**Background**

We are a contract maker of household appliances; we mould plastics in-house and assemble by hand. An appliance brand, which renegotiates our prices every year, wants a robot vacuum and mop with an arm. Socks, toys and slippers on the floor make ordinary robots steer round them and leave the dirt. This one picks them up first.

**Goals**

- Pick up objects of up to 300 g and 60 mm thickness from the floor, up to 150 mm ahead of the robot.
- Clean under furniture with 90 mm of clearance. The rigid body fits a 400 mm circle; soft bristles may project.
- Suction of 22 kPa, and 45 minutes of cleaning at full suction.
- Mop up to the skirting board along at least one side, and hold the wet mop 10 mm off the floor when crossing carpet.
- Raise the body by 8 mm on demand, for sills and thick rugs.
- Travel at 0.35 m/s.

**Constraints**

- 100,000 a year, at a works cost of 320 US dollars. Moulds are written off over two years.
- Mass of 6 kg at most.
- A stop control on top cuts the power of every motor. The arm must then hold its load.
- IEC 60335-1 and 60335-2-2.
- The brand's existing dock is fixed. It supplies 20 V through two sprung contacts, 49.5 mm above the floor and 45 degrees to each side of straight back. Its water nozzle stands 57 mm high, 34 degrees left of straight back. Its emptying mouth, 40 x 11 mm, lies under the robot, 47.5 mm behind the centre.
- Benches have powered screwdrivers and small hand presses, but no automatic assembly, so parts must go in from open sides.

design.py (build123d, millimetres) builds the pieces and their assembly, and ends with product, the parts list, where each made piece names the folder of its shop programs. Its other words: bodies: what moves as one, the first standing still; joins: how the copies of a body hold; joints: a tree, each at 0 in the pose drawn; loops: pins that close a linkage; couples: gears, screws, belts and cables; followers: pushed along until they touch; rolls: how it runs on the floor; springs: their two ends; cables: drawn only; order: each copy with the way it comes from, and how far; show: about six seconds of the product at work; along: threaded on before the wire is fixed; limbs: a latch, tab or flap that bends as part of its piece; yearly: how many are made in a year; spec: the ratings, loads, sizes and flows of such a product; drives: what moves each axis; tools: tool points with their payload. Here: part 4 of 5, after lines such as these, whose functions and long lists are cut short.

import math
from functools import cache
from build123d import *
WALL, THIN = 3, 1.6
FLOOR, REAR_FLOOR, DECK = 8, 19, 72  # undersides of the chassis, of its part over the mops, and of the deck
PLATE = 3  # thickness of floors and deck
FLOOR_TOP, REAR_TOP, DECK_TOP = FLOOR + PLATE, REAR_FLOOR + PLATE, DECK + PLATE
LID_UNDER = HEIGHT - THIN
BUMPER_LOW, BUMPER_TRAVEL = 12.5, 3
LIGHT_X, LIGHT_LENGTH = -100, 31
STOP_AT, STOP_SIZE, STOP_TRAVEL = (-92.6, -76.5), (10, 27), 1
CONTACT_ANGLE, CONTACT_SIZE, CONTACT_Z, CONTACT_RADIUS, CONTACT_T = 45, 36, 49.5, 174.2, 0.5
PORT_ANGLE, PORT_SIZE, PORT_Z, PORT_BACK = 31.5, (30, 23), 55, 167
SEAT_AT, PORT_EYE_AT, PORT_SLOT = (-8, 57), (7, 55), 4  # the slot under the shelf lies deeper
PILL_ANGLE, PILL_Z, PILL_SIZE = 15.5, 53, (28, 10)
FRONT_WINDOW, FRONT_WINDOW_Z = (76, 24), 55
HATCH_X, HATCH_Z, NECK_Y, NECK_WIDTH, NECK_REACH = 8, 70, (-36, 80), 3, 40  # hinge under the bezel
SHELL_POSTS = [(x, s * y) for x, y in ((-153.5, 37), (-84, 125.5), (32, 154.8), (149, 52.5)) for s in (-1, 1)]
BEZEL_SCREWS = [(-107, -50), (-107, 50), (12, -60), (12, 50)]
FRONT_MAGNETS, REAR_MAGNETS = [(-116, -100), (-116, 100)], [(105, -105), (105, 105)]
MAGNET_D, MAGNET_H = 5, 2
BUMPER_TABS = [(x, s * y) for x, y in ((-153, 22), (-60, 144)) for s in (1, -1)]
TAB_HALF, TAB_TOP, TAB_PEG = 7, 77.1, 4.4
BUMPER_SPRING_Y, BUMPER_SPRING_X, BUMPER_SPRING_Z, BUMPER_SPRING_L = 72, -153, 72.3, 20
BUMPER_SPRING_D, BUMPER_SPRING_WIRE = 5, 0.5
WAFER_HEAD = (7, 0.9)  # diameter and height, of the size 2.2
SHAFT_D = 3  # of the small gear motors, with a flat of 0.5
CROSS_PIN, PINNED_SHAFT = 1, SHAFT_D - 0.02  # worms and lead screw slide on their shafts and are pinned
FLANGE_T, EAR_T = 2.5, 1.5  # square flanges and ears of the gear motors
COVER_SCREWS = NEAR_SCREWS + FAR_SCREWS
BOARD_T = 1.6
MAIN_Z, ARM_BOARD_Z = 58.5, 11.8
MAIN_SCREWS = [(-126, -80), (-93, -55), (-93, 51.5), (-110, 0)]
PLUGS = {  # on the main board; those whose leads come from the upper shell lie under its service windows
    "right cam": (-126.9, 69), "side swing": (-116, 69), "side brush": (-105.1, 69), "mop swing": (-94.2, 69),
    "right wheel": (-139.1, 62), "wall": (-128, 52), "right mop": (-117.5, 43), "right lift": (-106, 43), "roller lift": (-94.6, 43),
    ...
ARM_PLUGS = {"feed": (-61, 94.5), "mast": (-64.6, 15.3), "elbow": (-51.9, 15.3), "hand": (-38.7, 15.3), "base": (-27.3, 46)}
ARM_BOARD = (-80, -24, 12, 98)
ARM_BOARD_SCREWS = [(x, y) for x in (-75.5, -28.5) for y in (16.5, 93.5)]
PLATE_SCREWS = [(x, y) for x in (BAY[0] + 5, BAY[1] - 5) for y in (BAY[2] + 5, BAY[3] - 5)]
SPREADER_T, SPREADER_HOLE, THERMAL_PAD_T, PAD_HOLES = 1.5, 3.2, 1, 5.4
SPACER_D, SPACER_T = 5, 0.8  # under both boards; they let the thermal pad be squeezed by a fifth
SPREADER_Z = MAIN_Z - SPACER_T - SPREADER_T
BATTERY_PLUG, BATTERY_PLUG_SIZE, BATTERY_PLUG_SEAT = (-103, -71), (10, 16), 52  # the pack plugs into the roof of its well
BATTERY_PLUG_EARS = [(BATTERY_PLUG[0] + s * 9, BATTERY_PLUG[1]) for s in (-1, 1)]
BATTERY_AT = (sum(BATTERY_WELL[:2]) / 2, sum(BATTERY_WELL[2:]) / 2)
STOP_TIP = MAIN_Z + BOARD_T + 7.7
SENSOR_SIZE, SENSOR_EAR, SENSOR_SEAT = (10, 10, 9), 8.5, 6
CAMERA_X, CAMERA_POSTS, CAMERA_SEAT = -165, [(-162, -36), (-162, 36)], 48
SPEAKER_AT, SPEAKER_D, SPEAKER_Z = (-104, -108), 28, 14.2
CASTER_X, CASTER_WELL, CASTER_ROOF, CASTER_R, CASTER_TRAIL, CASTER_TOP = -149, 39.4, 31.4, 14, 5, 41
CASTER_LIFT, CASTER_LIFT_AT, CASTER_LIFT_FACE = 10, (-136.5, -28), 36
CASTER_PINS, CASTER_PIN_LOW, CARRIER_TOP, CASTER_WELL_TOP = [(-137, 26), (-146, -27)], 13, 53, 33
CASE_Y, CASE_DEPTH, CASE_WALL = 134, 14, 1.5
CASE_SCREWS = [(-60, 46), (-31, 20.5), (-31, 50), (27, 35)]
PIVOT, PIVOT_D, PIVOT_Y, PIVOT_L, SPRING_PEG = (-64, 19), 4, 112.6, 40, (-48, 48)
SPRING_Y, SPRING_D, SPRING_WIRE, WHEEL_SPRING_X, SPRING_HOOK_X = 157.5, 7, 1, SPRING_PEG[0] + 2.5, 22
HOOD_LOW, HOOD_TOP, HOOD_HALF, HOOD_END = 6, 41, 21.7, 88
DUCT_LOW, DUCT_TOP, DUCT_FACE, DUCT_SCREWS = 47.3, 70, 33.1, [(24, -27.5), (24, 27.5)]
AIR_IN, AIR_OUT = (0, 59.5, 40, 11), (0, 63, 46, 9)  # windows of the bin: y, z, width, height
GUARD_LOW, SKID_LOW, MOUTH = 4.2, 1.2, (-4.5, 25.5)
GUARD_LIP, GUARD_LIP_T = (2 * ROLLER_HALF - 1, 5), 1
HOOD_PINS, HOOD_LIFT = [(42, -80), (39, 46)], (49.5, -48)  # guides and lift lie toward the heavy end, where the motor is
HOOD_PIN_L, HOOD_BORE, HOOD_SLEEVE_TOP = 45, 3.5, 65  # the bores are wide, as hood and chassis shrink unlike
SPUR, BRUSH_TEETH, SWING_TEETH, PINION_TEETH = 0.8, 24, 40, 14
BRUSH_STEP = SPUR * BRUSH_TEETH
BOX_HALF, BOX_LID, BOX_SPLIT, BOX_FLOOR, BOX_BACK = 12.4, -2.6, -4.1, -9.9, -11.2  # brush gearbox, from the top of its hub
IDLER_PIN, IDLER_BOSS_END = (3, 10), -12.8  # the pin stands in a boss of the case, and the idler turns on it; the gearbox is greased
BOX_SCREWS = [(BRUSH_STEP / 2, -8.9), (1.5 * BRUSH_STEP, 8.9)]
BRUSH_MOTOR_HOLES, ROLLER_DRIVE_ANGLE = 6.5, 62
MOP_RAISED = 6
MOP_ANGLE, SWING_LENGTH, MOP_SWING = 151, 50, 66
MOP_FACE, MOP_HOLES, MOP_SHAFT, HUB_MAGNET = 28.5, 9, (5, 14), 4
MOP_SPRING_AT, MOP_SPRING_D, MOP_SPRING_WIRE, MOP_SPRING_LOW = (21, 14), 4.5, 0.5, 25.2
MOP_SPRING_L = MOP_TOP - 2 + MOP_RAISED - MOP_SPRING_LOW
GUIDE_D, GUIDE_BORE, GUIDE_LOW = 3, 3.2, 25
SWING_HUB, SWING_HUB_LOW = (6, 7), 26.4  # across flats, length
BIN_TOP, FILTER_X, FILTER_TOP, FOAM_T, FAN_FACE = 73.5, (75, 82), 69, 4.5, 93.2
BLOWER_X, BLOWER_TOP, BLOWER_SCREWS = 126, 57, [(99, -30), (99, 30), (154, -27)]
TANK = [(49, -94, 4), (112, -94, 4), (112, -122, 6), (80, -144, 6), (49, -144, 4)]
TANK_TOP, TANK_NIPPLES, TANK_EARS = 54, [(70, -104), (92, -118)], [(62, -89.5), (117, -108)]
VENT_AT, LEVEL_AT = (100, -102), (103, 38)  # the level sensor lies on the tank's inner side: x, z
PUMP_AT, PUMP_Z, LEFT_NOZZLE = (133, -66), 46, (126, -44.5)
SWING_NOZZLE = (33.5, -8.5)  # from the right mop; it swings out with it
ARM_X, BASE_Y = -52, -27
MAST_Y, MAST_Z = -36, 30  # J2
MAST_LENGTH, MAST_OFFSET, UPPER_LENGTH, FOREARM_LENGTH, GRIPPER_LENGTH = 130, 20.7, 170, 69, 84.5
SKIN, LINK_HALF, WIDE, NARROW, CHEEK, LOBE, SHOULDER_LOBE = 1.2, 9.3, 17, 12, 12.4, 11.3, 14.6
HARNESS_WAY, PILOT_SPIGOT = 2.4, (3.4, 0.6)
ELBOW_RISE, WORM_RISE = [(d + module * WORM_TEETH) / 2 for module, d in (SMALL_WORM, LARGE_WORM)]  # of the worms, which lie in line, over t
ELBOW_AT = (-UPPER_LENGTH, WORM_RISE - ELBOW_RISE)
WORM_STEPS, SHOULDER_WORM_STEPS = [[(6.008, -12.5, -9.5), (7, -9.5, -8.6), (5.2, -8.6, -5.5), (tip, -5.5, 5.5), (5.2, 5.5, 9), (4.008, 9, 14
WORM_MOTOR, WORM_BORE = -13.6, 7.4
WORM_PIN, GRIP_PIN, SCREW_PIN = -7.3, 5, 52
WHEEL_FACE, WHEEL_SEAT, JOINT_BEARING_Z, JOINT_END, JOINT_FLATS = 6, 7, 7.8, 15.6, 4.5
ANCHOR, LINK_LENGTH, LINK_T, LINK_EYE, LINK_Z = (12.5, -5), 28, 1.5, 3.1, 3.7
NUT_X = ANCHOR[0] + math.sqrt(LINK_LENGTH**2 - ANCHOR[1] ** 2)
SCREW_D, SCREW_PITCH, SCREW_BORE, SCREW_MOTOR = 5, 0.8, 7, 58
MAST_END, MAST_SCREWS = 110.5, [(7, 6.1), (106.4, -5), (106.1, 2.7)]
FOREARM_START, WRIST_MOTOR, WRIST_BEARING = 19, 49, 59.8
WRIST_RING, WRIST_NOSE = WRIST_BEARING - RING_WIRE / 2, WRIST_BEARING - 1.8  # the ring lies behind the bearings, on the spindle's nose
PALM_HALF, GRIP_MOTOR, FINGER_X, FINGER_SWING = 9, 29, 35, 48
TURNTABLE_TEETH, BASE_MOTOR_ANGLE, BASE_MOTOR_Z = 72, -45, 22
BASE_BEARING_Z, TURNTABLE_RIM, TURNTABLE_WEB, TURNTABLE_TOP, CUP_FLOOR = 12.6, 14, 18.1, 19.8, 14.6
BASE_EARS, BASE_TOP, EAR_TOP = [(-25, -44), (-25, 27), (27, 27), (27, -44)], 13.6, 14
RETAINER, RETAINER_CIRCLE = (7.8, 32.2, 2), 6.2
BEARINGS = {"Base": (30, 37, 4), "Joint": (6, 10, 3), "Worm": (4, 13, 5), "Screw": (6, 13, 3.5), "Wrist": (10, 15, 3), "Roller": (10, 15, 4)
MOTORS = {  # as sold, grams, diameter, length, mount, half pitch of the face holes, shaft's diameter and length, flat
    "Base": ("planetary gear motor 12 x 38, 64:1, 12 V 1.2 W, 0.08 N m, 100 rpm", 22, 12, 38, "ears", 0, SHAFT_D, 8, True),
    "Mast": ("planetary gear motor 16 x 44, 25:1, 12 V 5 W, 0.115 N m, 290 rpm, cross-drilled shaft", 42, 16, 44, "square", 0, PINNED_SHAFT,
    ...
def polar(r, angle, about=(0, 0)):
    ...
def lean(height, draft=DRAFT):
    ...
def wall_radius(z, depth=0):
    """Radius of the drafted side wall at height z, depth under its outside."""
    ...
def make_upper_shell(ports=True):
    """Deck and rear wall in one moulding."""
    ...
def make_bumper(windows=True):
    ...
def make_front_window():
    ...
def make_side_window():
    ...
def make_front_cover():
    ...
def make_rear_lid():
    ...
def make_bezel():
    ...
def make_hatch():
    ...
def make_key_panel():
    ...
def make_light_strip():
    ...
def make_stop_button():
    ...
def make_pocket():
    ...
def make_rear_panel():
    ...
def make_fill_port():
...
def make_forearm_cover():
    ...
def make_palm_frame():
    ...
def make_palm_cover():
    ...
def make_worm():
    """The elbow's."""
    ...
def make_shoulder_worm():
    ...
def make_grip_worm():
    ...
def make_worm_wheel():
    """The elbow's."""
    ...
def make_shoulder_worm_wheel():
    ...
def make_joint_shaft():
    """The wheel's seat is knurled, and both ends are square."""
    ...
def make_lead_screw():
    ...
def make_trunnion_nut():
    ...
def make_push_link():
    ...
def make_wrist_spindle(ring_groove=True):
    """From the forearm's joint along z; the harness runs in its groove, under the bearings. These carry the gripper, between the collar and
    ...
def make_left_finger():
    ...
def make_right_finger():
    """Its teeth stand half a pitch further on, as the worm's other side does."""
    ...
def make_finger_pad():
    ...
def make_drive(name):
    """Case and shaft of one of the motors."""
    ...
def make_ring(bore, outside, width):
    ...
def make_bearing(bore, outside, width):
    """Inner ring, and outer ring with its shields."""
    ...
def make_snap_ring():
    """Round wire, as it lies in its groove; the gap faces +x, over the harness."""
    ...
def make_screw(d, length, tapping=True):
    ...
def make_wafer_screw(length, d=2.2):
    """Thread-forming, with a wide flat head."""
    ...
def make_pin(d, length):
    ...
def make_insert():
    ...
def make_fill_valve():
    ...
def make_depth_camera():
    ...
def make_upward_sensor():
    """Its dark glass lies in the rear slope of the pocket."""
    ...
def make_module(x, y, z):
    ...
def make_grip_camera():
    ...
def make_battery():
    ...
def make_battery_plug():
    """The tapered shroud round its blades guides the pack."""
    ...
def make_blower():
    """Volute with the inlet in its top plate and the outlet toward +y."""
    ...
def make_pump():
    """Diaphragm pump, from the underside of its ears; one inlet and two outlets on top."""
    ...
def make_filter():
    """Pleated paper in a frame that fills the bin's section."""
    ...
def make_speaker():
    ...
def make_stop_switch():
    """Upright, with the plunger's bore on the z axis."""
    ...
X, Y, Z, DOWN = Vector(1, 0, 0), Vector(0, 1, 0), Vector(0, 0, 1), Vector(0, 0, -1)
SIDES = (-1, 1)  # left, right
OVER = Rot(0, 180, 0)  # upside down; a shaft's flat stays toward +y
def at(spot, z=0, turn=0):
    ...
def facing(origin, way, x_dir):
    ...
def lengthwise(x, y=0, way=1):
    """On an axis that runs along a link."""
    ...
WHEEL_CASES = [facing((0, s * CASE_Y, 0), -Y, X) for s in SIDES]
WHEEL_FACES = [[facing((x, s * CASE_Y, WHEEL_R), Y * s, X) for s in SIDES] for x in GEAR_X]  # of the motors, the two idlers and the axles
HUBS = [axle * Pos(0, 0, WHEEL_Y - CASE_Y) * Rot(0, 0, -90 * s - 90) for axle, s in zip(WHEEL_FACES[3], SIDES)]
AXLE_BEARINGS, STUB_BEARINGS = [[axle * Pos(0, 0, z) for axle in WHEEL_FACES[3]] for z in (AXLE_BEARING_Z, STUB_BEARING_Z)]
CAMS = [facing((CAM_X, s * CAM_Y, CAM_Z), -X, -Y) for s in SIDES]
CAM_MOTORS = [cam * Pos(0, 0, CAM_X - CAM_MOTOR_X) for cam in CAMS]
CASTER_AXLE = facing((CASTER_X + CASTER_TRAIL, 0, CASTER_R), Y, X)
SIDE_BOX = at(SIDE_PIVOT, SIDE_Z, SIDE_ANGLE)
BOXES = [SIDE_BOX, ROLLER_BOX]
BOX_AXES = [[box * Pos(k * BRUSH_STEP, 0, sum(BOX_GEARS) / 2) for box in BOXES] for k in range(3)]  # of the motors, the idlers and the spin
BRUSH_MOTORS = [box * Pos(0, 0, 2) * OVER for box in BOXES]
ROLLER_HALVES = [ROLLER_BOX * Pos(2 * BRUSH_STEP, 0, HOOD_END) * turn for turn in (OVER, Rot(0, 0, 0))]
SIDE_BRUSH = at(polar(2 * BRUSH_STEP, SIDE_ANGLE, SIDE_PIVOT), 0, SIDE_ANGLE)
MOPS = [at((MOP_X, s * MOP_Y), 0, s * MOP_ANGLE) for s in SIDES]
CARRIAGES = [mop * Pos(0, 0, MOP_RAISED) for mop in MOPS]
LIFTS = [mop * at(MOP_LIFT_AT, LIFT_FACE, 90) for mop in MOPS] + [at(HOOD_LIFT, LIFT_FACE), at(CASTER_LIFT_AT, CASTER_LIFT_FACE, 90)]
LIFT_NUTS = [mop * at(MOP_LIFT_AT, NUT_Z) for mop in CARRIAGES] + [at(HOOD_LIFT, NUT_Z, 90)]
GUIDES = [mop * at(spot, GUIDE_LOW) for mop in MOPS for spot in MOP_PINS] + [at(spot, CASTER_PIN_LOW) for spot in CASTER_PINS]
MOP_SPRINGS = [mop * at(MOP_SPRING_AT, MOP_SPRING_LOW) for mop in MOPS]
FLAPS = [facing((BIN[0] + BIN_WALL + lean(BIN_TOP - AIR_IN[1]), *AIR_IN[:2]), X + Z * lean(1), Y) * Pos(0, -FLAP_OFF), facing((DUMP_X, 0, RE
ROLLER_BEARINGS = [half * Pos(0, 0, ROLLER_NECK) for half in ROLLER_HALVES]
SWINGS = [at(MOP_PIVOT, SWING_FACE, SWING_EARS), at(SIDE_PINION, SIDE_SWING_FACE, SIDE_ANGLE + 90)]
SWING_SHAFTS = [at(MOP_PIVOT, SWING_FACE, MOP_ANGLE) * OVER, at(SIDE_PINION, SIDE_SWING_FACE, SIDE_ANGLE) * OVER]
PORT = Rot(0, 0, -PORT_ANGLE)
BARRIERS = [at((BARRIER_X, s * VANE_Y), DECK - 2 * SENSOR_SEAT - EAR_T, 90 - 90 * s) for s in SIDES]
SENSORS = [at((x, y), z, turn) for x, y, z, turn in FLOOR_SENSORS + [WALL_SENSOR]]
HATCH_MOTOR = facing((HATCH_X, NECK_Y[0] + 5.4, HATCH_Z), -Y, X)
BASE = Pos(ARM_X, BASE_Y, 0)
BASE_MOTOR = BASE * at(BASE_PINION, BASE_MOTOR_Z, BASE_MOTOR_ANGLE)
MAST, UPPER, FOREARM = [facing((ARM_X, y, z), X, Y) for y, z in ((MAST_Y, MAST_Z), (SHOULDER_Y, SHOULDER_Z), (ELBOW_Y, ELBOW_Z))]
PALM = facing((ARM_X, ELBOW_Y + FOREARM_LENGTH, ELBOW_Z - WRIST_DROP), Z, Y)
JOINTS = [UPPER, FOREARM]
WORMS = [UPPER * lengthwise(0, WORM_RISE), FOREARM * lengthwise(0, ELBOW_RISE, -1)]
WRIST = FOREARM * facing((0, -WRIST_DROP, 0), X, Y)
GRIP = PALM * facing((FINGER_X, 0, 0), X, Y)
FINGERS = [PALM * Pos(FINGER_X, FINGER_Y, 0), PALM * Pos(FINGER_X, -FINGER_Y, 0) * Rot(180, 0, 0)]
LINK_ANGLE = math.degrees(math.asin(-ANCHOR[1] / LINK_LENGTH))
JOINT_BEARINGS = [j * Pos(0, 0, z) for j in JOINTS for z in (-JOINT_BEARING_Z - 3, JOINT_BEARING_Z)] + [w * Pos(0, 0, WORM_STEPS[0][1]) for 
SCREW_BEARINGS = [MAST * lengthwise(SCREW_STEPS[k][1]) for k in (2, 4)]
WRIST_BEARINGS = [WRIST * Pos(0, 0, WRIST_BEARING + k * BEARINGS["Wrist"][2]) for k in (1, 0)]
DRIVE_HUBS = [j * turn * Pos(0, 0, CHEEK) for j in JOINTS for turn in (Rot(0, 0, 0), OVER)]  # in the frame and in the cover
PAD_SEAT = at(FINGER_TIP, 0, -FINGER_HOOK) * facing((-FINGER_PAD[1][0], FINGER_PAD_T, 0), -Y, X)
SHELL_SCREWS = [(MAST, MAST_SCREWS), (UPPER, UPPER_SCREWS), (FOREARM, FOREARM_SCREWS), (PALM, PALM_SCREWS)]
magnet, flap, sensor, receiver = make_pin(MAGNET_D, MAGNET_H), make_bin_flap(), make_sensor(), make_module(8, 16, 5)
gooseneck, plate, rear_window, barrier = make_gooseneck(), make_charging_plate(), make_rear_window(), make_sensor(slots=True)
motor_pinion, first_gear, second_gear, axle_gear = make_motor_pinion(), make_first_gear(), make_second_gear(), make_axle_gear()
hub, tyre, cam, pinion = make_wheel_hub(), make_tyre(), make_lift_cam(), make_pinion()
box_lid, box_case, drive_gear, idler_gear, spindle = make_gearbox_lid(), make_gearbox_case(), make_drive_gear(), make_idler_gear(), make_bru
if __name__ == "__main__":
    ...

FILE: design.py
    carriage, mop_disc, mop_pad, roller_core = make_mop_carriage(), make_mop_disc(), make_mop_pad(), make_roller_core()
    drive_hub, joint_shaft, push_link, finger_pad = make_drive_hub(), make_joint_shaft(), make_push_link(), make_finger_pad()
    rings = {name: make_bearing(*sizes) for name, sizes in BEARINGS.items()}
    motor, shaft = ({name: make_drive(name)[k] for name in MOTORS} for k in range(2))
    assembly = Compound(children=[
        Pos() * make_chassis(),  # Chassis-1
        Pos() * make_upper_shell(),  # Upper shell-1
        Pos() * make_bottom_cover(),  # Bottom cover-1
        Pos() * make_front_cover(),  # Front cover-1
        Pos() * make_rear_lid(),  # Rear lid-1
        Pos() * make_bezel(),  # Bezel-1
        Pos() * make_hatch(),  # Hatch-1
        *[facing((HATCH_X, y, HATCH_Z), -Y, X) * gooseneck for y in NECK_Y],  # Gooseneck
        HATCH_MOTOR * motor["Hatch"],  # Hatch motor-1
        HATCH_MOTOR * shaft["Hatch"],  # Hatch motor shaft-1
        Pos() * make_key_panel(),  # Key panel-1
        Pos(LIGHT_X, 0) * make_light_strip(),  # Light strip-1
        at(STOP_AT) * make_stop_button(),  # Stop button-1
        at(STOP_AT, MAIN_Z + BOARD_T) * make_stop_switch(),  # Stop switch-1
        at(STOP_AT, STOP_TIP - 2.1) * make_pin(1.6, 2.1),  # Stop switch plunger-1
        Pos() * make_pocket(),  # Pocket-1
        Pos() * make_upward_sensor(),  # Upward sensor-1
        Pos() * make_rear_panel(),  # Rear panel-1
        *[Rot(0, 0, s * PILL_ANGLE) * rear_window for s in SIDES],  # Rear window
        *[Rot(0, 0, s * PILL_ANGLE) * facing((wall_radius(PILL_Z, WALL + 1.41), 0, PILL_Z), -X, Z) * receiver for s in SIDES],  # Dock receiver
        *[Rot(0, 0, s * CONTACT_ANGLE) * plate for s in SIDES],  # Charging plate
        PORT * make_fill_port(),  # Fill port-1
        PORT * facing((PORT_BACK, *SEAT_AT), X, Y) * make_fill_seat(),  # Fill seat-1
        PORT * facing((PORT_BACK, *PORT_EYE_AT), X, Y) * make_port_window(),  # Port window-1
        Pos() * make_bumper(),  # Bumper-1
        Pos(-BUMPER_TRAVEL, 0) * make_front_window(),  # Front window-1
        Pos(-BUMPER_TRAVEL, 0) * make_side_window(),  # Side window-1
        *[facing((BUMPER_SPRING_X, s * BUMPER_SPRING_Y, BUMPER_SPRING_Z), X, Y) * make_ring(BUMPER_SPRING_D - 2 * BUMPER_SPRING_WIRE, BUMPER_SPRING_D, BUMPER_SPRING_L) for s in SIDES],  # Bumper spring
        *[at(spot, TAB_TOP + 0.15) * make_wafer_screw(5) for spot in BUMPER_TABS],  # Bumper screw
        *[place * barrier for place in BARRIERS],  # Light barrier
        *[at(spot, LID_UNDER - k * MAGNET_H) * magnet for k in (2, 1) for spot in FRONT_MAGNETS + REAR_MAGNETS],  # Cover magnet
        *[at(spot, DECK_TOP) * make_screw(2.9, 9.5) for spot in SHELL_POSTS],  # Shell screw
        *[at(spot, DECK_TOP + 1.2) * make_screw(2.2, 6.5) for spot in BEZEL_SCREWS],  # Bezel screw
        *[at(spot, 10.5) * OVER * make_screw(2.2, 8) for spot in COVER_SCREWS],  # Bottom screw
        *[place * at((0, SENSOR_EAR), SENSOR_SEAT) * OVER * make_screw(2.2, 6.5) for place in BARRIERS],  # Barrier screw
        # Electrics
        Pos(0, 0, MAIN_Z) * make_main_board(),  # Main board-1
        Pos(0, 0, MAIN_Z - (SPACER_T + THERMAL_PAD_T) / 2) * make_thermal_pad(),  # Thermal pad-1
        Pos(0, 0, SPREADER_Z) * make_heat_spreader(),  # Heat spreader-1
        *[at(spot, MAIN_Z + BOARD_T) * make_screw(2.2, 11) for spot in MAIN_SCREWS],  # Main board screw
        Pos(0, 0, ARM_BOARD_Z) * make_arm_board(),  # Arm board-1
        Pos() * make_board_cover(),  # Board cover-1
        *[at(spot, ARM_BOARD_Z + BOARD_T + THIN) * make_screw(2, 6, False) for spot in ARM_BOARD_SCREWS],  # Arm board screw
        *[at(spot, z - SPACER_T) * make_ring(2.4, SPACER_D, SPACER_T) for z, spots in ((ARM_BOARD_Z, ARM_BOARD_SCREWS), (MAIN_Z, MAIN_SCREWS)) for spot in spots],  # Board spacer
        at(BATTERY_AT, FLOOR) * make_battery(),  # Battery-1
        Pos() * make_battery_plug(),  # Battery plug-1
        *[at(spot, BATTERY_PLUG_SEAT + 2) * make_screw(2.2, 6.5) for spot in BATTERY_PLUG_EARS],  # Battery plug screw
        Pos() * make_depth_camera(),  # Depth camera-1
        *[at(spot, CAMERA_SEAT + EAR_T) * make_screw(1.7, 6) for spot in CAMERA_POSTS],  # Camera screw
        *[place * sensor for place in SENSORS[:-2]],  # Cliff sensor
        SENSORS[-2] * sensor,  # Carpet sensor-1
        SENSORS[-1] * sensor,  # Wall sensor-1
        *[place * at((0, SENSOR_EAR), SENSOR_SEAT + EAR_T) * make_screw(2.2, 6.5) for place in SENSORS[:-1]],  # Sensor screw
        SENSORS[-1] * at((0, SENSOR_EAR), SENSOR_SEAT + EAR_T) * make_screw(1.7, 6),  # Wall sensor screw-1
        at(SPEAKER_AT, SPEAKER_Z) * make_speaker(),  # Speaker-1
        # Wheels
        Pos() * make_caster_carrier(),  # Caster carrier-1
        at(CASTER_LIFT_AT, CARRIER_TOP) * make_insert(),  # Caster nut-1
        Pos(CASTER_X, 0) * make_caster_fork(),  # Caster fork-1
        CASTER_AXLE * make_caster_wheel(),  # Caster wheel-1
        CASTER_AXLE * Pos(0, 0, -9) * make_pin(3, 18),  # Caster pin-1
        Pos(CASTER_X, 0, CASTER_TOP + 0.3) * make_ring(3.2, 9, 0.8),  # Caster washer-1
        Pos(CASTER_X, 0, CASTER_TOP + 1.1) * make_screw(2.9, 9.5),  # Caster screw-1
        WHEEL_CASES[0] * make_left_gearcase(),  # Left gearcase-1
        WHEEL_CASES[0] * make_left_gear_cover(),  # Left gear cover-1
        WHEEL_CASES[1] * make_right_gearcase(),  # Right gearcase-1
        WHEEL_CASES[1] * make_right_gear_cover(),  # Right gear cover-1
        *[facing((x, s * (CASE_Y + CASE_DEPTH), z), Y * s, X) * make_screw(2.2, 8) for s in SIDES for x, z in CASE_SCREWS],  # Gearcase screw
        *[face * Rot(0, 0, 90) * motor["Wheel"] for face in WHEEL_FACES[0]],  # Wheel motor
        *[face * shaft["Wheel"] for face in WHEEL_FACES[0]],  # Wheel motor shaft
        *[face * Pos(0, s * MOTORS["Wheel"][5], CASE_WALL) * make_screw(2, 4, False) for face in WHEEL_FACES[0] for s in SIDES],  # Wheel motor screw
        *[face * motor_pinion for face in WHEEL_FACES[0]],  # Motor pinion
        *[face * first_gear for face in WHEEL_FACES[1]],  # First gear
        *[face * second_gear for face in WHEEL_FACES[2]],  # Second gear
        *[face * axle_gear for face in WHEEL_FACES[3]],  # Axle gear
        *[place * rings["Axle"][0] for place in AXLE_BEARINGS],  # Axle bearing inner ring
        *[place * rings["Axle"][1] for place in AXLE_BEARINGS],  # Axle bearing outer ring
        *[place * rings["Stub"][0] for place in STUB_BEARINGS],  # Stub bearing inner ring
        *[place * rings["Stub"][1] for place in STUB_BEARINGS],  # Stub bearing outer ring
        *[WHEEL_FACES[k][side] * make_pin(2, CASE_DEPTH) for side in range(2) for k in (1, 2)],  # Gear pin
        *[place * hub for place in HUBS],  # Wheel hub
        *[place * tyre for place in HUBS],  # Tyre
        *[place * Pos(0, 0, -1.8) * OVER * make_screw(2.9, 9.5) for place in HUBS],  # Hub screw
        *[facing((PIVOT[0], s * PIVOT_Y, PIVOT[1]), Y * s, X) * make_pin(PIVOT_D, PIVOT_L) for s in SIDES],  # Pivot pin
        *[facing((WHEEL_SPRING_X, s * SPRING_Y, SPRING_PEG[1]), X, Y) * make_ring(SPRING_D - 2 * SPRING_WIRE, SPRING_D, SPRING_HOOK_X - WHEEL_SPRING_X) for s in SIDES],  # Wheel spring
        *[place * cam for place in CAMS],  # Lift cam
        *[place * motor["Cam"] for place in CAM_MOTORS],  # Cam motor
        *[place * shaft["Cam"] for place in CAM_MOTORS],  # Cam motor shaft
        # Brushes; the first gearbox is the side brush's, the second the roller's
        *[box * box_lid for box in BOXES],  # Gearbox lid
        *[box * box_case for box in BOXES],  # Gearbox case
        *[box * at(spot, BOX_BACK) * OVER * make_screw(1.7, 6) for box in BOXES for spot in BOX_SCREWS],  # Gearbox screw
        *[box * Pos(s * BRUSH_MOTOR_HOLES, 0, -1.5) * OVER * make_screw(2, 6, False) for box in BOXES for s in SIDES],  # Brush motor screw
        *[axis * drive_gear for axis in BOX_AXES[0]],  # Drive gear
        *[axis * Rot(0, 0, 180 / BRUSH_TEETH) * idler_gear for axis in BOX_AXES[1]],  # Idler gear
        *[box * Pos(BRUSH_STEP, 0, IDLER_BOSS_END) * make_pin(*IDLER_PIN) for box in BOXES],  # Idler pin
        BOX_AXES[2][0] * spindle,  # Brush spindle-1
        BOX_AXES[2][1] * OVER * spindle,  # Brush spindle-2
        BRUSH_MOTORS[0] * motor["Side brush"],  # Side brush motor-1
        BRUSH_MOTORS[0] * shaft["Side brush"],  # Side brush motor shaft-1
        BRUSH_MOTORS[1] * motor["Roller"],  # Roller motor-1
        BRUSH_MOTORS[1] * shaft["Roller"],  # Roller motor shaft-1
        SIDE_BOX * make_swing_gear(),  # Swing gear-1
        SIDE_BRUSH * make_side_brush(),  # Side brush-1
        SIDE_BRUSH * Pos(0, 0, 3.5) * OVER * make_wafer_screw(6.5),  # Side brush screw-1
        Pos() * make_brush_hood(),  # Brush hood-1
        Pos() * make_brush_guard(),  # Brush guard-1
        facing((MOUTH[1], 0, HOOD_LOW - GUARD_LIP[1] / 2), -X, Y) * make_guard_lip(),  # Guard lip-1
        *[half * roller_core for half in ROLLER_HALVES],  # Roller core
        ROLLER_HALVES[0] * make_roller_vanes(),  # Roller vanes-1
        ROLLER_HALVES[1] * make_right_roller_vanes(),  # Right roller vanes-1
        *[place * rings["Roller"][0] for place in ROLLER_BEARINGS],  # Roller bearing inner ring
        *[place * rings["Roller"][1] for place in ROLLER_BEARINGS],  # Roller bearing outer ring
        # Mops, swings and lifts; the lifts are the left mop's, the right mop's, the roller's and the caster's
        *[mop * carriage for mop in CARRIAGES],  # Mop carriage
        MOPS[1] * make_swing_arm(),  # Swing arm-1
        at(MOP_PIVOT, SWING_HUB_LOW, MOP_ANGLE) * make_swing_hub(),  # Swing hub-1
        *[place * make_ring(MOP_SPRING_D - 2 * MOP_SPRING_WIRE, MOP_SPRING_D, MOP_SPRING_L) for place in MOP_SPRINGS],  # Mop spring
        *[mop * at((0, 0), MOP_FACE, 90) * OVER * motor["Mop"] for mop in CARRIAGES],  # Mop motor
        *[mop * Pos(0, 0, MOP_FACE) * OVER * shaft["Mop"] for mop in CARRIAGES],  # Mop motor shaft
        *[mop * Pos(0, s * MOP_HOLES, MOP_FACE - 1.7) * OVER * make_screw(2, 4, False) for mop in CARRIAGES for s in SIDES],  # Mop motor screw
        *[mop * mop_disc for mop in CARRIAGES],  # Mop disc
        *[mop * Pos(0, 0, MOP_FACE - MOP_SHAFT[1] - MAGNET_H) * make_pin(HUB_MAGNET, MAGNET_H) for mop in CARRIAGES],  # Mop magnet
        *[mop * mop_pad for mop in CARRIAGES],  # Mop pad
        *[place * make_pin(GUIDE_D, 40) for place in GUIDES],  # Guide pin
        *[at(spot, GUIDE_LOW) * make_pin(GUIDE_D, HOOD_PIN_L) for spot in HOOD_PINS],  # Long guide pin
        *[place * motor["Lift"] for place in LIFTS],  # Lift motor
        *[place * shaft["Lift"] for place in LIFTS],  # Lift screw
        *[place * make_lift_nut() for place in LIFT_NUTS],  # Lift nut
        *[place * at(spot) * make_screw(1.7, 6) for place in LIFTS for spot in ears((0, 0), 10, 0)],  # Lift motor screw
        *[place * OVER * motor["Swing"] for place in SWINGS],  # Swing motor
        *[place * shaft["Swing"] for place in SWING_SHAFTS],  # Swing motor shaft
        *[place * at(spot, EAR_T) * make_screw(1.7, 6) for place in SWINGS for spot in ears((0, 0), 12, 0)],  # Swing motor screw
        SWING_SHAFTS[1] * Pos(0, 0, 2.5) * pinion,  # Pinion-1
        # Air and water
        Pos() * make_bin(),  # Bin-1
        Pos() * make_bin_lid(),  # Bin lid-1
        Pos() * make_filter(),  # Filter-1
        *[place * flap for place in FLAPS],  # Bin flap
        Pos() * make_inlet_duct(),  # Inlet duct-1
        *[at(spot, DECK_TOP) * make_screw(2.2, 8) for spot in DUCT_SCREWS],  # Duct screw
        facing((DUCT_FACE - lean(AIR_IN[1] - DUCT_LOW), *AIR_IN[:2]), X + Z * lean(1), Y) * make_inlet_seal(),  # Inlet seal-1
        facing((FAN_FACE + 0.07, *AIR_OUT[:2]), -X, Y) * make_outlet_seal(),  # Outlet seal-1
        Pos() * make_blower(),  # Blower-1

        Pos() * make_fan_duct(),  # Fan duct-1
        *[at(spot, BLOWER_TOP + 1.4 * (k < 2)) * make_screw(1.7, 8) for k, spot in enumerate(BLOWER_SCREWS)],  # Blower screw
        Pos() * make_tank(),  # Tank-1
        Pos() * make_tank_lid(),  # Tank lid-1
        at(TANK_NIPPLES[1], TANK_TOP) * make_fill_valve(),  # Fill valve-1
        at(VENT_AT, TANK_TOP + THIN) * make_module(8, 8, 0.3),  # Tank vent-1
        facing((LEVEL_AT[0], TANK[0][1] - lean(TANK_TOP - LEVEL_AT[1]), LEVEL_AT[1]), Y - Z * lean(1), X) * make_module(8, 28, 2.5),  # Level sensor-1
        *[at(spot, TANK_TOP + THIN) * make_screw(1.7, 6) for spot in TANK_EARS],  # Tank screw
        at(PUMP_AT, PUMP_Z, 20) * make_pump(),  # Pump-1
        *[at(spot, PUMP_Z + EAR_T) * make_screw(1.7, 6) for spot in ears(PUMP_AT, 16, 20)],  # Pump screw
        # Arm
        Pos() * make_base_plate(),  # Base plate-1
        *[at(spot, FLOOR_TOP + PLATE) * make_screw(3, 6, False) for spot in PLATE_SCREWS],  # Plate screw
        BASE * make_arm_base(),  # Arm base-1
        *[BASE * at(spot, EAR_TOP) * make_screw(3, 6, False) for spot in BASE_EARS],  # Base screw
        BASE * make_bearing_spacer(),  # Bearing spacer-1
        BASE * Pos(0, 0, BASE_BEARING_Z) * rings["Base"][0],  # Base bearing inner ring-1
        BASE * Pos(0, 0, BASE_BEARING_Z) * rings["Base"][1],  # Base bearing outer ring-1
        BASE * make_turntable(),  # Turntable-1
        BASE * Pos(0, 0, BASE_BEARING_Z - RETAINER[2]) * make_retainer(),  # Retainer-1
        *[BASE * at(spot, CUP_FLOOR) * make_screw(2, 4, False) for spot in retainer_screws()],  # Retainer screw
        BASE * Pos(0, 0, BASE_BEARING_Z) * make_grommet(),  # Grommet-1
        BASE_MOTOR * Rot(0, 0, 90) * OVER * motor["Base"],  # Base motor-1
        BASE_MOTOR * OVER * shaft["Base"],  # Base motor shaft-1
        BASE_MOTOR * OVER * Pos(0, 0, 2.5) * pinion,  # Pinion-2
        *[BASE * at(spot, BASE_MOTOR_Z + EAR_T) * make_screw(2, 5, False) for spot in base_motor_ears()],  # Base motor screw
        MAST * make_mast_frame(),  # Mast frame-1
        MAST * make_mast_cover(),  # Mast cover-1
        MAST * Pos(0, 0, -15) * make_pin(4, 30),  # Mast pin-1
        MAST * at(ANCHOR, -12) * make_pin(3, 24),  # Anchor pin-1
        *[MAST * at(ANCHOR, z, LINK_ANGLE) * push_link for z in (-LINK_Z - LINK_T, LINK_Z)],  # Push link
        MAST * Pos(NUT_X, 0) * make_trunnion_nut(),  # Trunnion nut-1
        MAST * lengthwise(0) * make_lead_screw(),  # Lead screw-1
        *[place * rings["Screw"][0] for place in SCREW_BEARINGS],  # Screw bearing inner ring
        *[place * rings["Screw"][1] for place in SCREW_BEARINGS],  # Screw bearing outer ring
        MAST * lengthwise(SCREW_MOTOR, 0, -1) * motor["Mast"],  # Mast motor-1
        MAST * lengthwise(SCREW_MOTOR, 0, -1) * shaft["Mast"],  # Mast motor shaft-1
        UPPER * make_upper_arm_frame(),  # Upper arm frame-1
        UPPER * make_upper_arm_cover(),  # Upper arm cover-1
        WORMS[0] * make_shoulder_worm(),  # Shoulder worm-1
        WORMS[1] * make_worm(),  # Worm-1
        UPPER * Rot(0, 0, 90) * make_shoulder_worm_wheel(),  # Shoulder worm wheel-1
        FOREARM * Rot(0, 0, 90) * make_worm_wheel(),  # Worm wheel-1
        *[place * drive_hub for place in DRIVE_HUBS],  # Drive hub
        *[joint * joint_shaft for joint in JOINTS],  # Joint shaft
        *[joint * Pos(0, 0, -6.5) * make_ring(WHEEL_SEAT + 0.08, 12, 2) for joint in JOINTS],  # Angle magnet
        *[joint * Pos(s * 8.2, 0, SKIN - NARROW) * make_module(3, 4, 6.5) for joint, s in zip(JOINTS, SIDES)],  # Angle sensor
        WORMS[0] * Pos(0, 0, WORM_MOTOR) * motor["Shoulder"],  # Shoulder motor-1
        WORMS[0] * Pos(0, 0, WORM_MOTOR) * shaft["Shoulder"],  # Shoulder motor shaft-1
        WORMS[1] * Pos(0, 0, WORM_MOTOR) * motor["Elbow"],  # Elbow motor-1
        WORMS[1] * Pos(0, 0, WORM_MOTOR) * shaft["Elbow"],  # Elbow motor shaft-1
        *[place * rings["Joint"][0] for place in JOINT_BEARINGS],  # Joint bearing inner ring
        *[place * rings["Joint"][1] for place in JOINT_BEARINGS],  # Joint bearing outer ring
        *[place * Pos(0, 0, WORM_STEPS[-1][1]) * rings["Worm"][0] for place in WORMS],  # Worm bearing inner ring
        *[place * Pos(0, 0, WORM_STEPS[-1][1]) * rings["Worm"][1] for place in WORMS],  # Worm bearing outer ring
        FOREARM * make_forearm_frame(),  # Forearm frame-1
        FOREARM * make_forearm_cover(),  # Forearm cover-1
        WRIST * Pos(0, 0, WRIST_MOTOR) * motor["Wrist"],  # Wrist motor-1
        WRIST * Pos(0, 0, WRIST_MOTOR) * shaft["Wrist"],  # Wrist motor shaft-1
        WRIST * make_wrist_spindle(),  # Wrist spindle-1
        *[place * rings["Wrist"][0] for place in WRIST_BEARINGS],  # Wrist bearing inner ring
        *[place * rings["Wrist"][1] for place in WRIST_BEARINGS],  # Wrist bearing outer ring
        WRIST * Pos(0, 0, WRIST_RING) * make_snap_ring(),  # Wrist snap ring-1
        PALM * make_palm_frame(),  # Palm frame-1
        PALM * make_palm_cover(),  # Palm cover-1
        GRIP * Pos(0, 0, GRIP_MOTOR - FINGER_X) * motor["Grip"],  # Grip motor-1
        GRIP * Pos(0, 0, GRIP_MOTOR - FINGER_X) * shaft["Grip"],  # Grip motor shaft-1
        GRIP * make_grip_worm(),  # Grip worm-1
        *[place * facing((-2.5, 0, z), X, Y) * make_pin(CROSS_PIN, 5) for place, z in ((WORMS[0], WORM_PIN), (WORMS[1], WORM_PIN), (GRIP, GRIP_PIN))],  # Worm pin
        MAST * lengthwise(SCREW_PIN) * facing((-3, 0, 0), X, Y) * make_pin(CROSS_PIN, 6),  # Lead screw pin-1
        PALM * make_grip_camera(),  # Grip camera-1
        FINGERS[0] * make_left_finger(),  # Left finger-1
        FINGERS[1] * make_right_finger(),  # Right finger-1
        *[place * Pos(0, 0, -7) * make_pin(3, 14) for place in FINGERS],  # Finger pin
        *[place * PAD_SEAT * finger_pad for place in FINGERS],  # Finger pad
        *[link * at(spot, -2) * OVER * make_screw(1.7, 8) for link, spots in SHELL_SCREWS for spot in spots],  # Link screw
    ])


# ================================================================ Cables and hoses
def on(body, place, *corners):
    return [(body, (place * Pos(*corner)).position) for corner in corners]


def fixed(*corners):
    return on("frame", Pos(), *corners)


def cable(d, corners, finish="black rubber"):
    """A cable along corners (body, point); each is rounded as widely as its two legs allow, up to five diameters."""
    legs = [b - a for (_, a), (_, b) in zip(corners, corners[1:])]
    ways = [leg.normalized() for leg in legs]
    turns = [0, *(math.tan(math.radians(a.get_angle(b)) / 2) for a, b in zip(ways, ways[1:])), 0]
    room = [leg.length / (a + b + 1e-9) for leg, a, b in zip(legs, turns, turns[1:])]
    points = [(*corners[0], ways[0])]
    for k, (body, corner) in enumerate(corners[1:], 1):
        reach = turns[k] * min(5 * d, *room[k - 1:k + 1])
        for spot, direction in [(corner - ways[k - 1] * reach, ways[k - 1])] + [(corner + after * reach, after) for after in ways[k:k + 1]]:
            if (spot - points[-1][1]).length > 0.3:
                points.append((body, spot, direction))
    return {"d": d, "finish": finish, "through": [[body, [round(v, 2) for v in spot], [round(v, 3) for v in direction]] for body, spot, direction in points]}


def twin(corners):
    """Two thin leads side by side: a speaker's wires, or those of a small motor and of its encoder."""
    return [cable(1.1, [(body, corner + Vector(1, 1, 1) * shift) for body, corner in corners]) for shift in (-0.35, 0.35)]


def lane(way, column, row):
    """A place in a bundle: so many pitches to the left of its way, and under the deck."""
    spots = [Vector(*corner) for corner in way]
    sides = [Z.cross(b - a).normalized() for a, b in zip(spots, spots[1:])]
    mitres = [(a + b) / (1 + a.dot(b)) for a, b in zip(sides[:1] + sides, sides + sides[-1:])]
    return [tuple(spot + (mitre * column - Z * row) * LANE_PITCH + Z * LANE_TOP) for spot, mitre in zip(spots, mitres)]


def from_plug(name, *corners):
    """A lead rises out of its plug on the main board, toward its first corner."""
    start = Vector(*PLUGS[name], PLUG_TOP)
    level = start + (Vector(*corners[0][:2], PLUG_TOP) - start).normalized() * 6
    return fixed(tuple(start), (level.X, level.Y, corners[0][2]), *corners)


def coil(start, end, z0, z1=None):
    """Corners round a joint's shaft, between two angles and two heights."""
    count = round((end - start) / 45)
    return [(*polar(COIL_RADIUS, start + 45 * k), z0 if z1 is None else z0 + (z1 - z0) * k / count) for k in range(count + 1)]


def arm_trunk(side, x0):
    """From the arm board's plugs at x0 through the hollow turntable to the mast's top wall. The slack that the rising mast takes up lies there in a bow."""
    z = side * TRUNK_APART
    x, y = ARM_X + z, BASE_Y - 1.1
    return (fixed((x0, ARM_BOARD[2], 15.2), (x + side * 0.8, 7.5, 14.6), (x, -1, 9.1), (x, y, 9.1)) + on("base", MAST, (y - MAST_Y, -12.5, z), (5.2, -7, z))
            + on("mast", MAST, (5.6, -1.8, z), (14.5, MAST_LANE, z), (24, MAST_LANE, z), *[(along, MAST_LANE, side * across) for along, across in TRUNK_BOW]))


def round_shoulder(side):
    """Slack lies coiled in the mast's cheek; the lead then dives through the slot into the upper arm."""
    cheek, inside = side * CHEEK_LANE, side * INNER_LANE
    return (on("mast", MAST, (MAST_END - 6, MAST_LANE, cheek), (MAST_END + 3, MAST_LANE, cheek), (MAST_END + 10, 7.5, cheek)) + on("mast", UPPER, *coil(290, 515, cheek))
            + on("shoulder", UPPER, *coil(200, 245, cheek, inside), *coil(290, 425, inside), (-2, UPPER_LANE, inside), (-20, UPPER_LANE, inside)))


def to_mop_motor(name, mop):
    return on(f"{name} mop float", mop * Pos(0, 0, MOP_RAISED), (23, -22, 58), (16, -14, 57.4), (11.6, -10.2, 57.4))


def to_mop_lift(body, mop, side):
    return on(body, mop, (38, side * 14, 52), (39, side * 13, 28), (28.7, side * 2.4, 28))


def hose(start, corners, port, body="frame"):
    """From an upright nipple, along under the deck, to a port of the pump."""
    end = polar(4.5, 20 + 120 * port, PUMP_AT)
    return on(body, Pos(), start, (*start[:2], HOSE_TOP)) + fixed(*[(*corner, HOSE_TOP) for corner in (*corners, end)], (*end, PUMP_Z + 13))


LANE_PITCH, LANE_TOP, PLUG_TOP, HOSE_TOP = 2.2, 70.8, MAIN_Z + BOARD_T + 7.3, 69
COIL_RADIUS, CHEEK_LANE, INNER_LANE, TRUNK_APART = 9, 14.1, 9.3, 1.1
TRUNK_BOW = [(29, 27), (48, -4), (56, 14)]  # corners, which the cable rounds
MAST_LANE = LINK_HALF - SKIN - HARNESS_WAY / 2 - 0.05
UPPER_LANE = WORM_RISE - MAST_LANE - 0.05
RIGHT_WAY = [(-102, 80), (-102, 124), (-48, 156), (12, 156), (30, 143), (50, 143), (100, 128), (137, 88)]
LEFT_WAY = [(-106, -88), (-100, -108), (-60, -108), (0, -108), (44, -108)]
OUTER_WAY = [(-122, -76), (-118, -104), (-98, -128), (-48, -156), (12, -156)]
MOTOR_LEAD, SENSOR_LEAD, HOSE = 2, 1.4, 3

# Rails: VBAT, 14.4 V from the battery through its plug and a 10 A fuse; DOCK, 20 V 2 A from the charging plates, through a diode to the BQ24650 charger;
#   MOTOR, 14.4 V 10 A from VBAT through a MOSFET that the stop switch turns off: it feeds every motor, the blower and the pump.
#   The switch also sets a flip-flop on VBAT, which starts set and holds the MOSFET off until the power key resets it;
#   SYSTEM, 14.4 V 1 A from VBAT through the power key's latch and a diode, or from DOCK through a second diode, for the step-down converters to 5 V 2 A and 3.3 V 2 A on each board.
# Main board: a DRV8871 and a lead (motor, 3.3 V, ground, encoder; JST GH) for each wheel and the roller (2 A limit, two contacts a pole), and for each cam,
#   swing, lift and mop, the side brush and the hatch (1 A); the blower with its own driver (4.2 A, Micro-Fit); a MOSFET for the pump; an amplifier for the speaker.
#   Inputs: depth camera (5 V, USB and shield, five pins); wall and upward sensors (3.3 V, I2C, four pins); cliff, carpet and level sensors, light barriers and dock receivers (3.3 V, three wires each).
#   The arm board's feed has eleven wires: MOTOR 3 A, SYSTEM, ground, a serial line, and the grip camera's USB; pin 1 of one plug goes to pin 11 of the other.
# Arm board: a DRV8870 with a shunt (0.12 to 0.77 A limit, JST SH) for base, mast, shoulder, elbow, wrist and grip. One trunk (9 wires of 0.5) serves mast and shoulder,
#   the other (16 wires of 0.42) elbow, wrist, grip and the grip camera; each thins at every motor's encoder board, and carries its joint's angle sensor.
#   Base, mast, wrist, grip and hatch find their zero at their stops. Screw and worms hold the pose, so there are no brakes.
# The drivers hold the motors to 12 V by their duty cycle.
CABLES = [
    cable(3.5, fixed((-100, -79, 52.6), (-96, -117, 52.6), (PLUGS["battery"][0], -117, 63), (PLUGS["battery"][0], -104, 63))),
    cable(3.5, fixed((PLUGS["blower"][0], -104, 63), (PLUGS["blower"][0], -118, 63), (-60, -107.5, 61), (44, -107.5, 61), (72, -96, 62), (118, -90, 62), (119, -58, 61), (116, -42, 35), (115, -29, 35))),
    # Right side
    cable(MOTOR_LEAD, from_plug("side brush", (-108.5, 83, 68.6), (-108.5, 89, 64.2))),
    cable(MOTOR_LEAD, from_plug("side swing", (-121.9, 77.4, PLUG_TOP))),
    cable(MOTOR_LEAD, from_plug("right wheel", (-112, 63, 68.6), (-92, 78, 68.6), (-92, 112, 63), (-76, 118.5, 62), (-51, 118, 62)) + on("right wheel arm", Pos(), (-51, 118, 50))),
    *twin(from_plug("right cam", (-112, 75, 68.6), *lane(RIGHT_WAY[:3], 0, 2), (4, 155, 65), (9.5, 148.2, 64))),
    cable(SENSOR_LEAD, from_plug("wall", (-116, 65, 68.6), *lane(RIGHT_WAY[:3], 1, 2), (-16, 160, 66), (-6, 162.5, 52), (-6, 162.5, 41))),
    cable(SENSOR_LEAD, from_plug("right cliff", (-126, 32, 68.6), (-121, 62, 68.6), *lane(RIGHT_WAY[:3], 2, 2), (-38, 164, 56), (-34, 164, 40), (-34, 161, 21.5))),
    cable(SENSOR_LEAD, from_plug("right rear cliff", (-135.5, 37, 68.6), (-135.5, 49, 68.6), (-122, 65, 68.6), *lane(RIGHT_WAY[:5], 2, 1), (46, 148, 66), (54, 152, 52), (54, 152, 31))),
    cable(MOTOR_LEAD, from_plug("mop swing", *lane(RIGHT_WAY[:5], -1, 0), (48, 136, LANE_TOP), (51, 91.4, 70))),
    cable(MOTOR_LEAD, from_plug("right mop", (-111, 58, LANE_TOP), *lane(RIGHT_WAY[:6], 0, 0), (70, 128, LANE_TOP), (78, 112, 64)) + to_mop_motor("right", MOPS[1])),
    cable(MOTOR_LEAD, from_plug("right lift", (-99.5, 50, 68.6), (-100.5, 70, 68.6), *lane(RIGHT_WAY[:6], 0, 1), (57, 118, 66), (64, 94, 64), (62, 74, 62)) + to_mop_lift("mop swing", MOPS[1], 1)),
    cable(MOTOR_LEAD, from_plug("right plate", (-117, 55, LANE_TOP), *lane(RIGHT_WAY[:7], 1, 1), (114, 114, 62), (116, 116, 49.5), (*polar(CONTACT_RADIUS, CONTACT_ANGLE), CONTACT_Z))),
    cable(SENSOR_LEAD, from_plug("right receiver", (-122, 56, LANE_TOP), *lane(RIGHT_WAY, 2, 0), (156, 60, 68), (161.4, 44.8, 66), (161.4, 44.8, 57))),
    cable(SENSOR_LEAD, from_plug("upward", (-116, 52, LANE_TOP), *lane(RIGHT_WAY, 1, 0), (142, 48, 66), (158, 36, 66.5), (158, 18, 66.5))),
    cable(3, from_plug("arm", (-91, 46, 69.6), (-91, 64, 69.6), (-79, 78, 67), (-78, 96, 54), (-72, 109.5, 36), (ARM_PLUGS["feed"][0], 109.5, 15.5), (ARM_PLUGS["feed"][0], ARM_BOARD[3], 15.5))),
    # Front
    cable(SENSOR_LEAD, from_plug("camera", (-152, PLUGS["camera"][1], 69), (-157, PLUGS["camera"][1], FRONT_WINDOW_Z + 9))),
    *[cable(SENSOR_LEAD, from_plug(f"{name} barrier", (-147.9, s * 48, 66.8))) for name, s in (("left", -1), ("right", 1))],
    *[cable(SENSOR_LEAD, from_plug(f"{name} front cliff", (-148, s * 24, 67), (-147.6, s * 33, 58), (-147.3, s * 33.5, 38), (-156, s * 28, 36), (-162.5, s * 26, 27))) for name, s in (("left", -1), ("right", 1))],
    cable(SENSOR_LEAD, from_plug("carpet", (-147.2, -38, 67), (-147.6, -45, 54), (-135, -67, 32), (-135, -67, 21.5))),
    cable(MOTOR_LEAD, from_plug("caster lift", (-139, -65.2, 69), (-152, -67, 64), (-146, -66, 40), (-132, -52, 26), (-132.5, -39, 14.5), (-134, -31, 14.5))),
    # Left side
    *twin(from_plug("speaker", (-99, -71, LANE_TOP), (-108, -98, LANE_TOP), (-107, -124, 62), (-104, -118, 30), (-104, -110, SPEAKER_Z + 5))),
    cable(MOTOR_LEAD, from_plug("left wheel", (-112, -100, 68.6), (-92, -118, 68), (-74, -118.5, 65), (-51, -118, 62)) + on("left wheel arm", Pos(), (-51, -118, 50))),
    *twin(from_plug("left cam", *lane(OUTER_WAY[:4], 1, 1), (4, -154.5, 65), (9.5, -148.2, 64))),
    cable(SENSOR_LEAD, from_plug("left cliff", (-125, -32, 68.6), *lane(OUTER_WAY[:4], 0, 1), (-38, -164, 56), (-34, -164, 40), (-34, -161, 21.5))),
    cable(SENSOR_LEAD, from_plug("left rear cliff", (-135.5, -37, 68.6), (-135.5, -49, 68.6), *lane(OUTER_WAY, -1, 1), (30, -144, 66), (46, -148, 66), (54, -152, 52), (54, -152, 31))),
    *twin(from_plug("hatch", (-120, -70, 68.6), *lane(LEFT_WAY[:3], 1, 1), (-24, -105.8, 68), (-6, -104, 56), (-9.5, -84, 46), (-9.5, -16, 46), (-4, -3.5, 58), (4.5, -3.5, 66.5))),
    cable(MOTOR_LEAD, from_plug("roller", *lane(LEFT_WAY[:4], 1, 0), (12, -100, 70), (13, -66, 62)) + on("roller float", Pos(), (12, -52, 55), (19, -48, 54))),
    cable(MOTOR_LEAD, from_plug("roller lift", (-103.5, 20, 68.6), (-103.5, -20, 68.6), (-101.5, -50, 68.6), (-108, -60, 68.6), (-107.5, -67, 68.6), (-101.5, -78, 65), *lane(LEFT_WAY[:3], 1, 2),
                                (-48, -105.8, 64.2), (-32, -108, 64.2), *lane(LEFT_WAY[3:], 0, 3), (47, -94, 64.2), (48, -84, 50), (HOOD_LIFT[0], -70, 27), (HOOD_LIFT[0], HOOD_LIFT[1] - 4, 27))),
    cable(MOTOR_LEAD, from_plug("left mop", (-116, -52, LANE_TOP), (-110, -70, LANE_TOP), *lane(LEFT_WAY, 0, 0), (56, -84, LANE_TOP), (60, -60, 68)) + to_mop_motor("left", MOPS[0])),
    cable(MOTOR_LEAD, from_plug("left lift", (-103, -70, 68.6), *lane(LEFT_WAY, 0, 1), (48, -80, 64)) + to_mop_lift("frame", MOPS[0], -1)),
    cable(MOTOR_LEAD, from_plug("left plate", (-114, -68, LANE_TOP), *lane(LEFT_WAY, -1, 1), (70, -130, 66), (100, -130, 64), (116.5, -116.5, 63), (116.5, -116.5, 49.5), (*polar(CONTACT_RADIUS, -CONTACT_ANGLE), CONTACT_Z))),
    cable(SENSOR_LEAD, from_plug("pump", (-100, -40, LANE_TOP), (-100, -70, LANE_TOP), *lane(LEFT_WAY, 0, 2), (76, -112, 62), (112, -97, 58), (122, -80, 50), (124, -77, 30), (128.5, -72, 27))),
    cable(SENSOR_LEAD, from_plug("level", (-102, -40, LANE_TOP), (-101.5, -76, LANE_TOP), *lane(LEFT_WAY, -1, 2), (76, -110, 60), (LEVEL_AT[0], -92.8, 58), (LEVEL_AT[0], -92.8, LEVEL_AT[1] + 14))),
    cable(SENSOR_LEAD, from_plug("left receiver", (-117, -68, LANE_TOP), *lane(LEFT_WAY, -1, 0), (78, -112, 66), (116, -97, 71), (142, -78, 70.8), (156, -60, 68), (161.4, -44.8, 66), (161.4, -44.8, 57))),
    # Arm
    cable(SENSOR_LEAD, fixed((ARM_BOARD[1], ARM_PLUGS["base"][1], 15), (-18, ARM_PLUGS["base"][1], 15), (-18, 10, 19), (-18, -36, 19), (-18, -48, 54), (-23, -50, 58))),
    cable(1.8, arm_trunk(-1, ARM_PLUGS["mast"][0] + 3) + on("mast", MAST, (95, MAST_LANE, -9), (100, 5.5, -4.3))),
    cable(1.5, on("mast", MAST, (99, 6.3, -3), (100, MAST_LANE, -11)) + round_shoulder(-1) + on("shoulder", UPPER, (-55, UPPER_LANE, -INNER_LANE), (-60, WORM_RISE - 4.9, -4.9))),
    cable(2, arm_trunk(1, (ARM_PLUGS["elbow"][0] + ARM_PLUGS["hand"][0]) / 2) + round_shoulder(1) + on("shoulder", UPPER, (-110, UPPER_LANE, INNER_LANE), (-118, WORM_RISE - 3.5, 3.6))),
    cable(1.7, on("shoulder", UPPER, (-118, WORM_RISE - 4.7, 1.7), (-122, UPPER_LANE, 5), (-131, UPPER_LANE, INNER_LANE), (-158, UPPER_LANE, INNER_LANE)) + on("shoulder", FOREARM, *coil(75, 255, INNER_LANE))
          + on("shoulder", FOREARM, *coil(300, 345, INNER_LANE + 1, CHEEK_LANE - 0.5)) + on("elbow", FOREARM, *coil(30, 300, CHEEK_LANE), (14, 0.5, CHEEK_LANE), (23.2, 0.5, CHEEK_LANE), (23.2, 0.3, 6), (23.2, -2.6, 1.5))),
    cable(1.4, on("elbow", FOREARM, (22, -2.3, 0), (26, 0.5, 2), (36, 0.5, 7.4), (48.5, 0.5, 13.5), (53, -5, 12.5), (54, -3.5, 4)) + on("wrist", FOREARM, (57, -2.3, 0), (FOREARM_LENGTH + 5, -2.3, 0))),
    cable(1, on("wrist", PALM, (5.6, 2.5, 3), (6.1, 8.2, 4), (25, 7.2, 4.5), (30, 6.4, 5), (33, 4.6, 5), (38, 4.2, 4.6), (41, 3.3, 1.1), (43.1, 3.3, 1.1))),
    *[cable(1, on("shoulder", joint, (s * x, y + rise, -z), (s * (x - 1), y - 0.6, -10.2), (s * 11, y - 0.6, -10.2), (s * 8.2, 2, -10.2)))
      for joint, s, x, y, rise, z in ((UPPER, -1, 61, UPPER_LANE, 1.5, 4.3), (FOREARM, 1, 53, UPPER_LANE - ELBOW_AT[1], 3, 3))],  # angle sensors
    # Water: from the fill port to the tank, on to the pump, and to the nozzle over each mop. These are hoses 2 x 3, stretched over their nipples
    *[cable(HOSE, corners, "white silicone") for corners in (
        on("frame", PORT, (PORT_BACK - 5.4, *SEAT_AT), (PORT_BACK - 21, *SEAT_AT)) + fixed((104, -100, 66), (98, -109, HOSE_TOP), (*TANK_NIPPLES[1], HOSE_TOP), (*TANK_NIPPLES[1], TANK_TOP + THIN + 4)),
        hose((*TANK_NIPPLES[0], TANK_TOP + THIN + 4), [(112, -88)], 2),
        hose((*LEFT_NOZZLE, REAR_TOP + 4), [], 1),
        hose(tuple((MOPS[1] * Pos(*SWING_NOZZLE, REAR_TOP + 6.2)).position), [(80, 104), (122, 96), (137, 60), (146.5, 30), (146.5, -30)], 0, "mop swing"))],
]


# ================================================================ Product
def copies(name, *numbers):
    return [f"{name}-{k}" for k in numbers]


def every(name, count):
    return copies(name, *range(1, count + 1))


def nth(k, *names):
    return [f"{name}-{k}" for name in names]


def one(*names):
    return nth(1, *names)


def pair(name, k, size=2):
    """The k-th set of copies, where each module takes size of them."""
    return copies(name, *range(size * (k - 1) + 1, size * k + 1))


def made(material, finish, *names, **more):
    return {name: {"folder": name.lower().replace(" ", "_"), "material": material, "finish": finish, **more} for name in names}


def standard(size, *names):
    return {name: {"bought": size} for name in names}


def unit(sold_as, grams, finish="black plastic", material="ABS", **more):
    return {"bought": sold_as, "grams": grams, "finish": finish, "material": material, **more}


def thread(male, d, pitch, start, end):
    return {"male": male, "d": d, "pitch": pitch, "from": list(start), "to": list(end)}


def wafer_screw(length):
    across, high = WAFER_HEAD
    return unit(f"thread-forming screw 2.2 x {length}, wafer head {across} x {high}", round(0.022 * length + 0.004 * across**2, 2), "zinc steel", "cold-heading steel C10C",
                threads=[thread(True, 2.2, -0.8, (0, 0, 0), (0, 0, -length))])


def knurled_pin(d, length, where):
    return unit(f"knurled pin {d} x {length}, with a straight knurl {where}", round(0.0061 * d**2 * length, 2), "steel", "stainless steel 303")


def motor_pieces(name):
    sold_as, grams, _, _, mount, holes, d, length, _ = MOTORS[name]
    shaft_grams = round(0.006 * d**2 * (length + 4), 1)
    tapped = [thread(False, 2, 0.4, (s * holes, 0, 0), (s * holes, 0, -4)) for s in SIDES if mount == "face"]
    case = {f"{name} motor": unit(f"{sold_as}, with encoder", grams - shaft_grams, "steel", "steel C45", threads=tapped)}
    if name == "Lift":
        return case | {"Lift screw": unit(f"{sold_as}, with encoder", shaft_grams, "steel", "stainless steel 303", threads=[thread(True, SHAFT_D, 0.5, (0, 0, 0.5), (0, 0, length))])}
    return case | {f"{name} motor shaft": unit(f"{sold_as}, with encoder", shaft_grams, "steel", "stainless steel 420")}


def bearing_pieces(name, grams, kind="shielded"):
    sold_as = "{} ball bearing {} x {} x {}".format(kind, *BEARINGS[name])
    return {f"{name} bearing {ring} ring": unit(sold_as, grams * share, "steel", "bearing steel 100Cr6") for ring, share in (("inner", 0.35), ("outer", 0.65))}


def spot(place, *point):
    return [round(v, 4) for v in (place * Pos(*point)).position]


def way(place, direction=Z):
    return [round(v, 6) for v in Vector(spot(place, *Vector(direction) * 1000)).sub(Vector(spot(place, 0, 0, 0))) / 1000]


def joint(kind, moves, on, place, axis, limits=None, **more):
    return {"name": moves, "type": kind, "on": on, "moves": moves, "at": spot(place, 0, 0, 0), "axis": list(axis), **({"range": list(limits)} if limits else {}), **more}


def hinge(moves, on, place, axis, limits=None, **more):
    return joint("hinge", moves, on, place, axis, limits, **more)


def slide(moves, on, place, axis, limits, **more):
    return joint("slide", moves, on, place, axis, limits, **more)


def couple(follows, leader, ratio, *between):
    return {"follows": follows, "drive": leader, "ratio": ratio, "between": list(between)}


def drive(name, motor, k, rated, peak, speed):
    return {"joint": name, "by": nth(k, f"{motor} motor", "Lift screw" if motor == "Lift" else f"{motor} motor shaft"), "rated": rated, "peak": peak, "speed": speed}


def joined(kind, host, *others):
    return [[other, host, kind] for other in others]


def put(names, direction=None, travel=60, **more):
    names = [names] if isinstance(names, str) else names
    return {"put": names, **({"from": list(direction), "travel": travel} if direction else {}), **more}


def group(name, *steps):
    return {"group": name, "steps": list(steps)}


def rings_of(name, *numbers):
    return [f"{name} bearing {ring} ring-{k}" for k in numbers for ring in ("inner", "outer")]


def motor_of(name, k=1):
    return nth(k, f"{name} motor", "Lift screw" if name == "Lift" else f"{name} motor shaft")


HANDS = [("left", 1, -1), ("right", 2, 1)]  # name, number of the copies, side
SHELL_BLACK, GLOSS_BLACK, INNER_BLACK, ARM_GREY = "#26282b plastic", "#101113 plastic", "#1c1d1f plastic", "#3b3e43 plastic"

PIECES = {
    **made("PC-ABS", SHELL_BLACK, "Upper shell", "Bumper"),
    **made("PC-ABS", "#2a2d31 plastic", "Front cover", "Rear lid"),
    **made("PC-ABS", GLOSS_BLACK, "Bezel", "Rear panel", "Fill port", "Stop button", "Gooseneck"),
    **made("PC-ABS", INNER_BLACK, "Brush guard"),
    **made("PC", GLOSS_BLACK, "Key panel", "Pocket", "Front window", "Side window"),
    **made("PC", "#6b5d4f paint", "Hatch"),
    **made("PC", "#8fc1ff plastic", "Light strip"),
    **made("PC", "#b9b4a6 plastic", "Rear window", "Port window"),
    **made("PC", "clear", "Bin", "Bin lid"),
    **made("PA6-GF30", INNER_BLACK, "Chassis", "Bearing spacer", "Left gearcase", "Right gearcase", "Left gear cover", "Right gear cover", "Wheel hub", "Gearbox lid", "Gearbox case", "Brush hood", "Mop disc"),
    **made("ABS", INNER_BLACK, "Bottom cover", "Board cover", "Roller core", "Inlet duct", "Fan duct", "Tank", "Tank lid"),
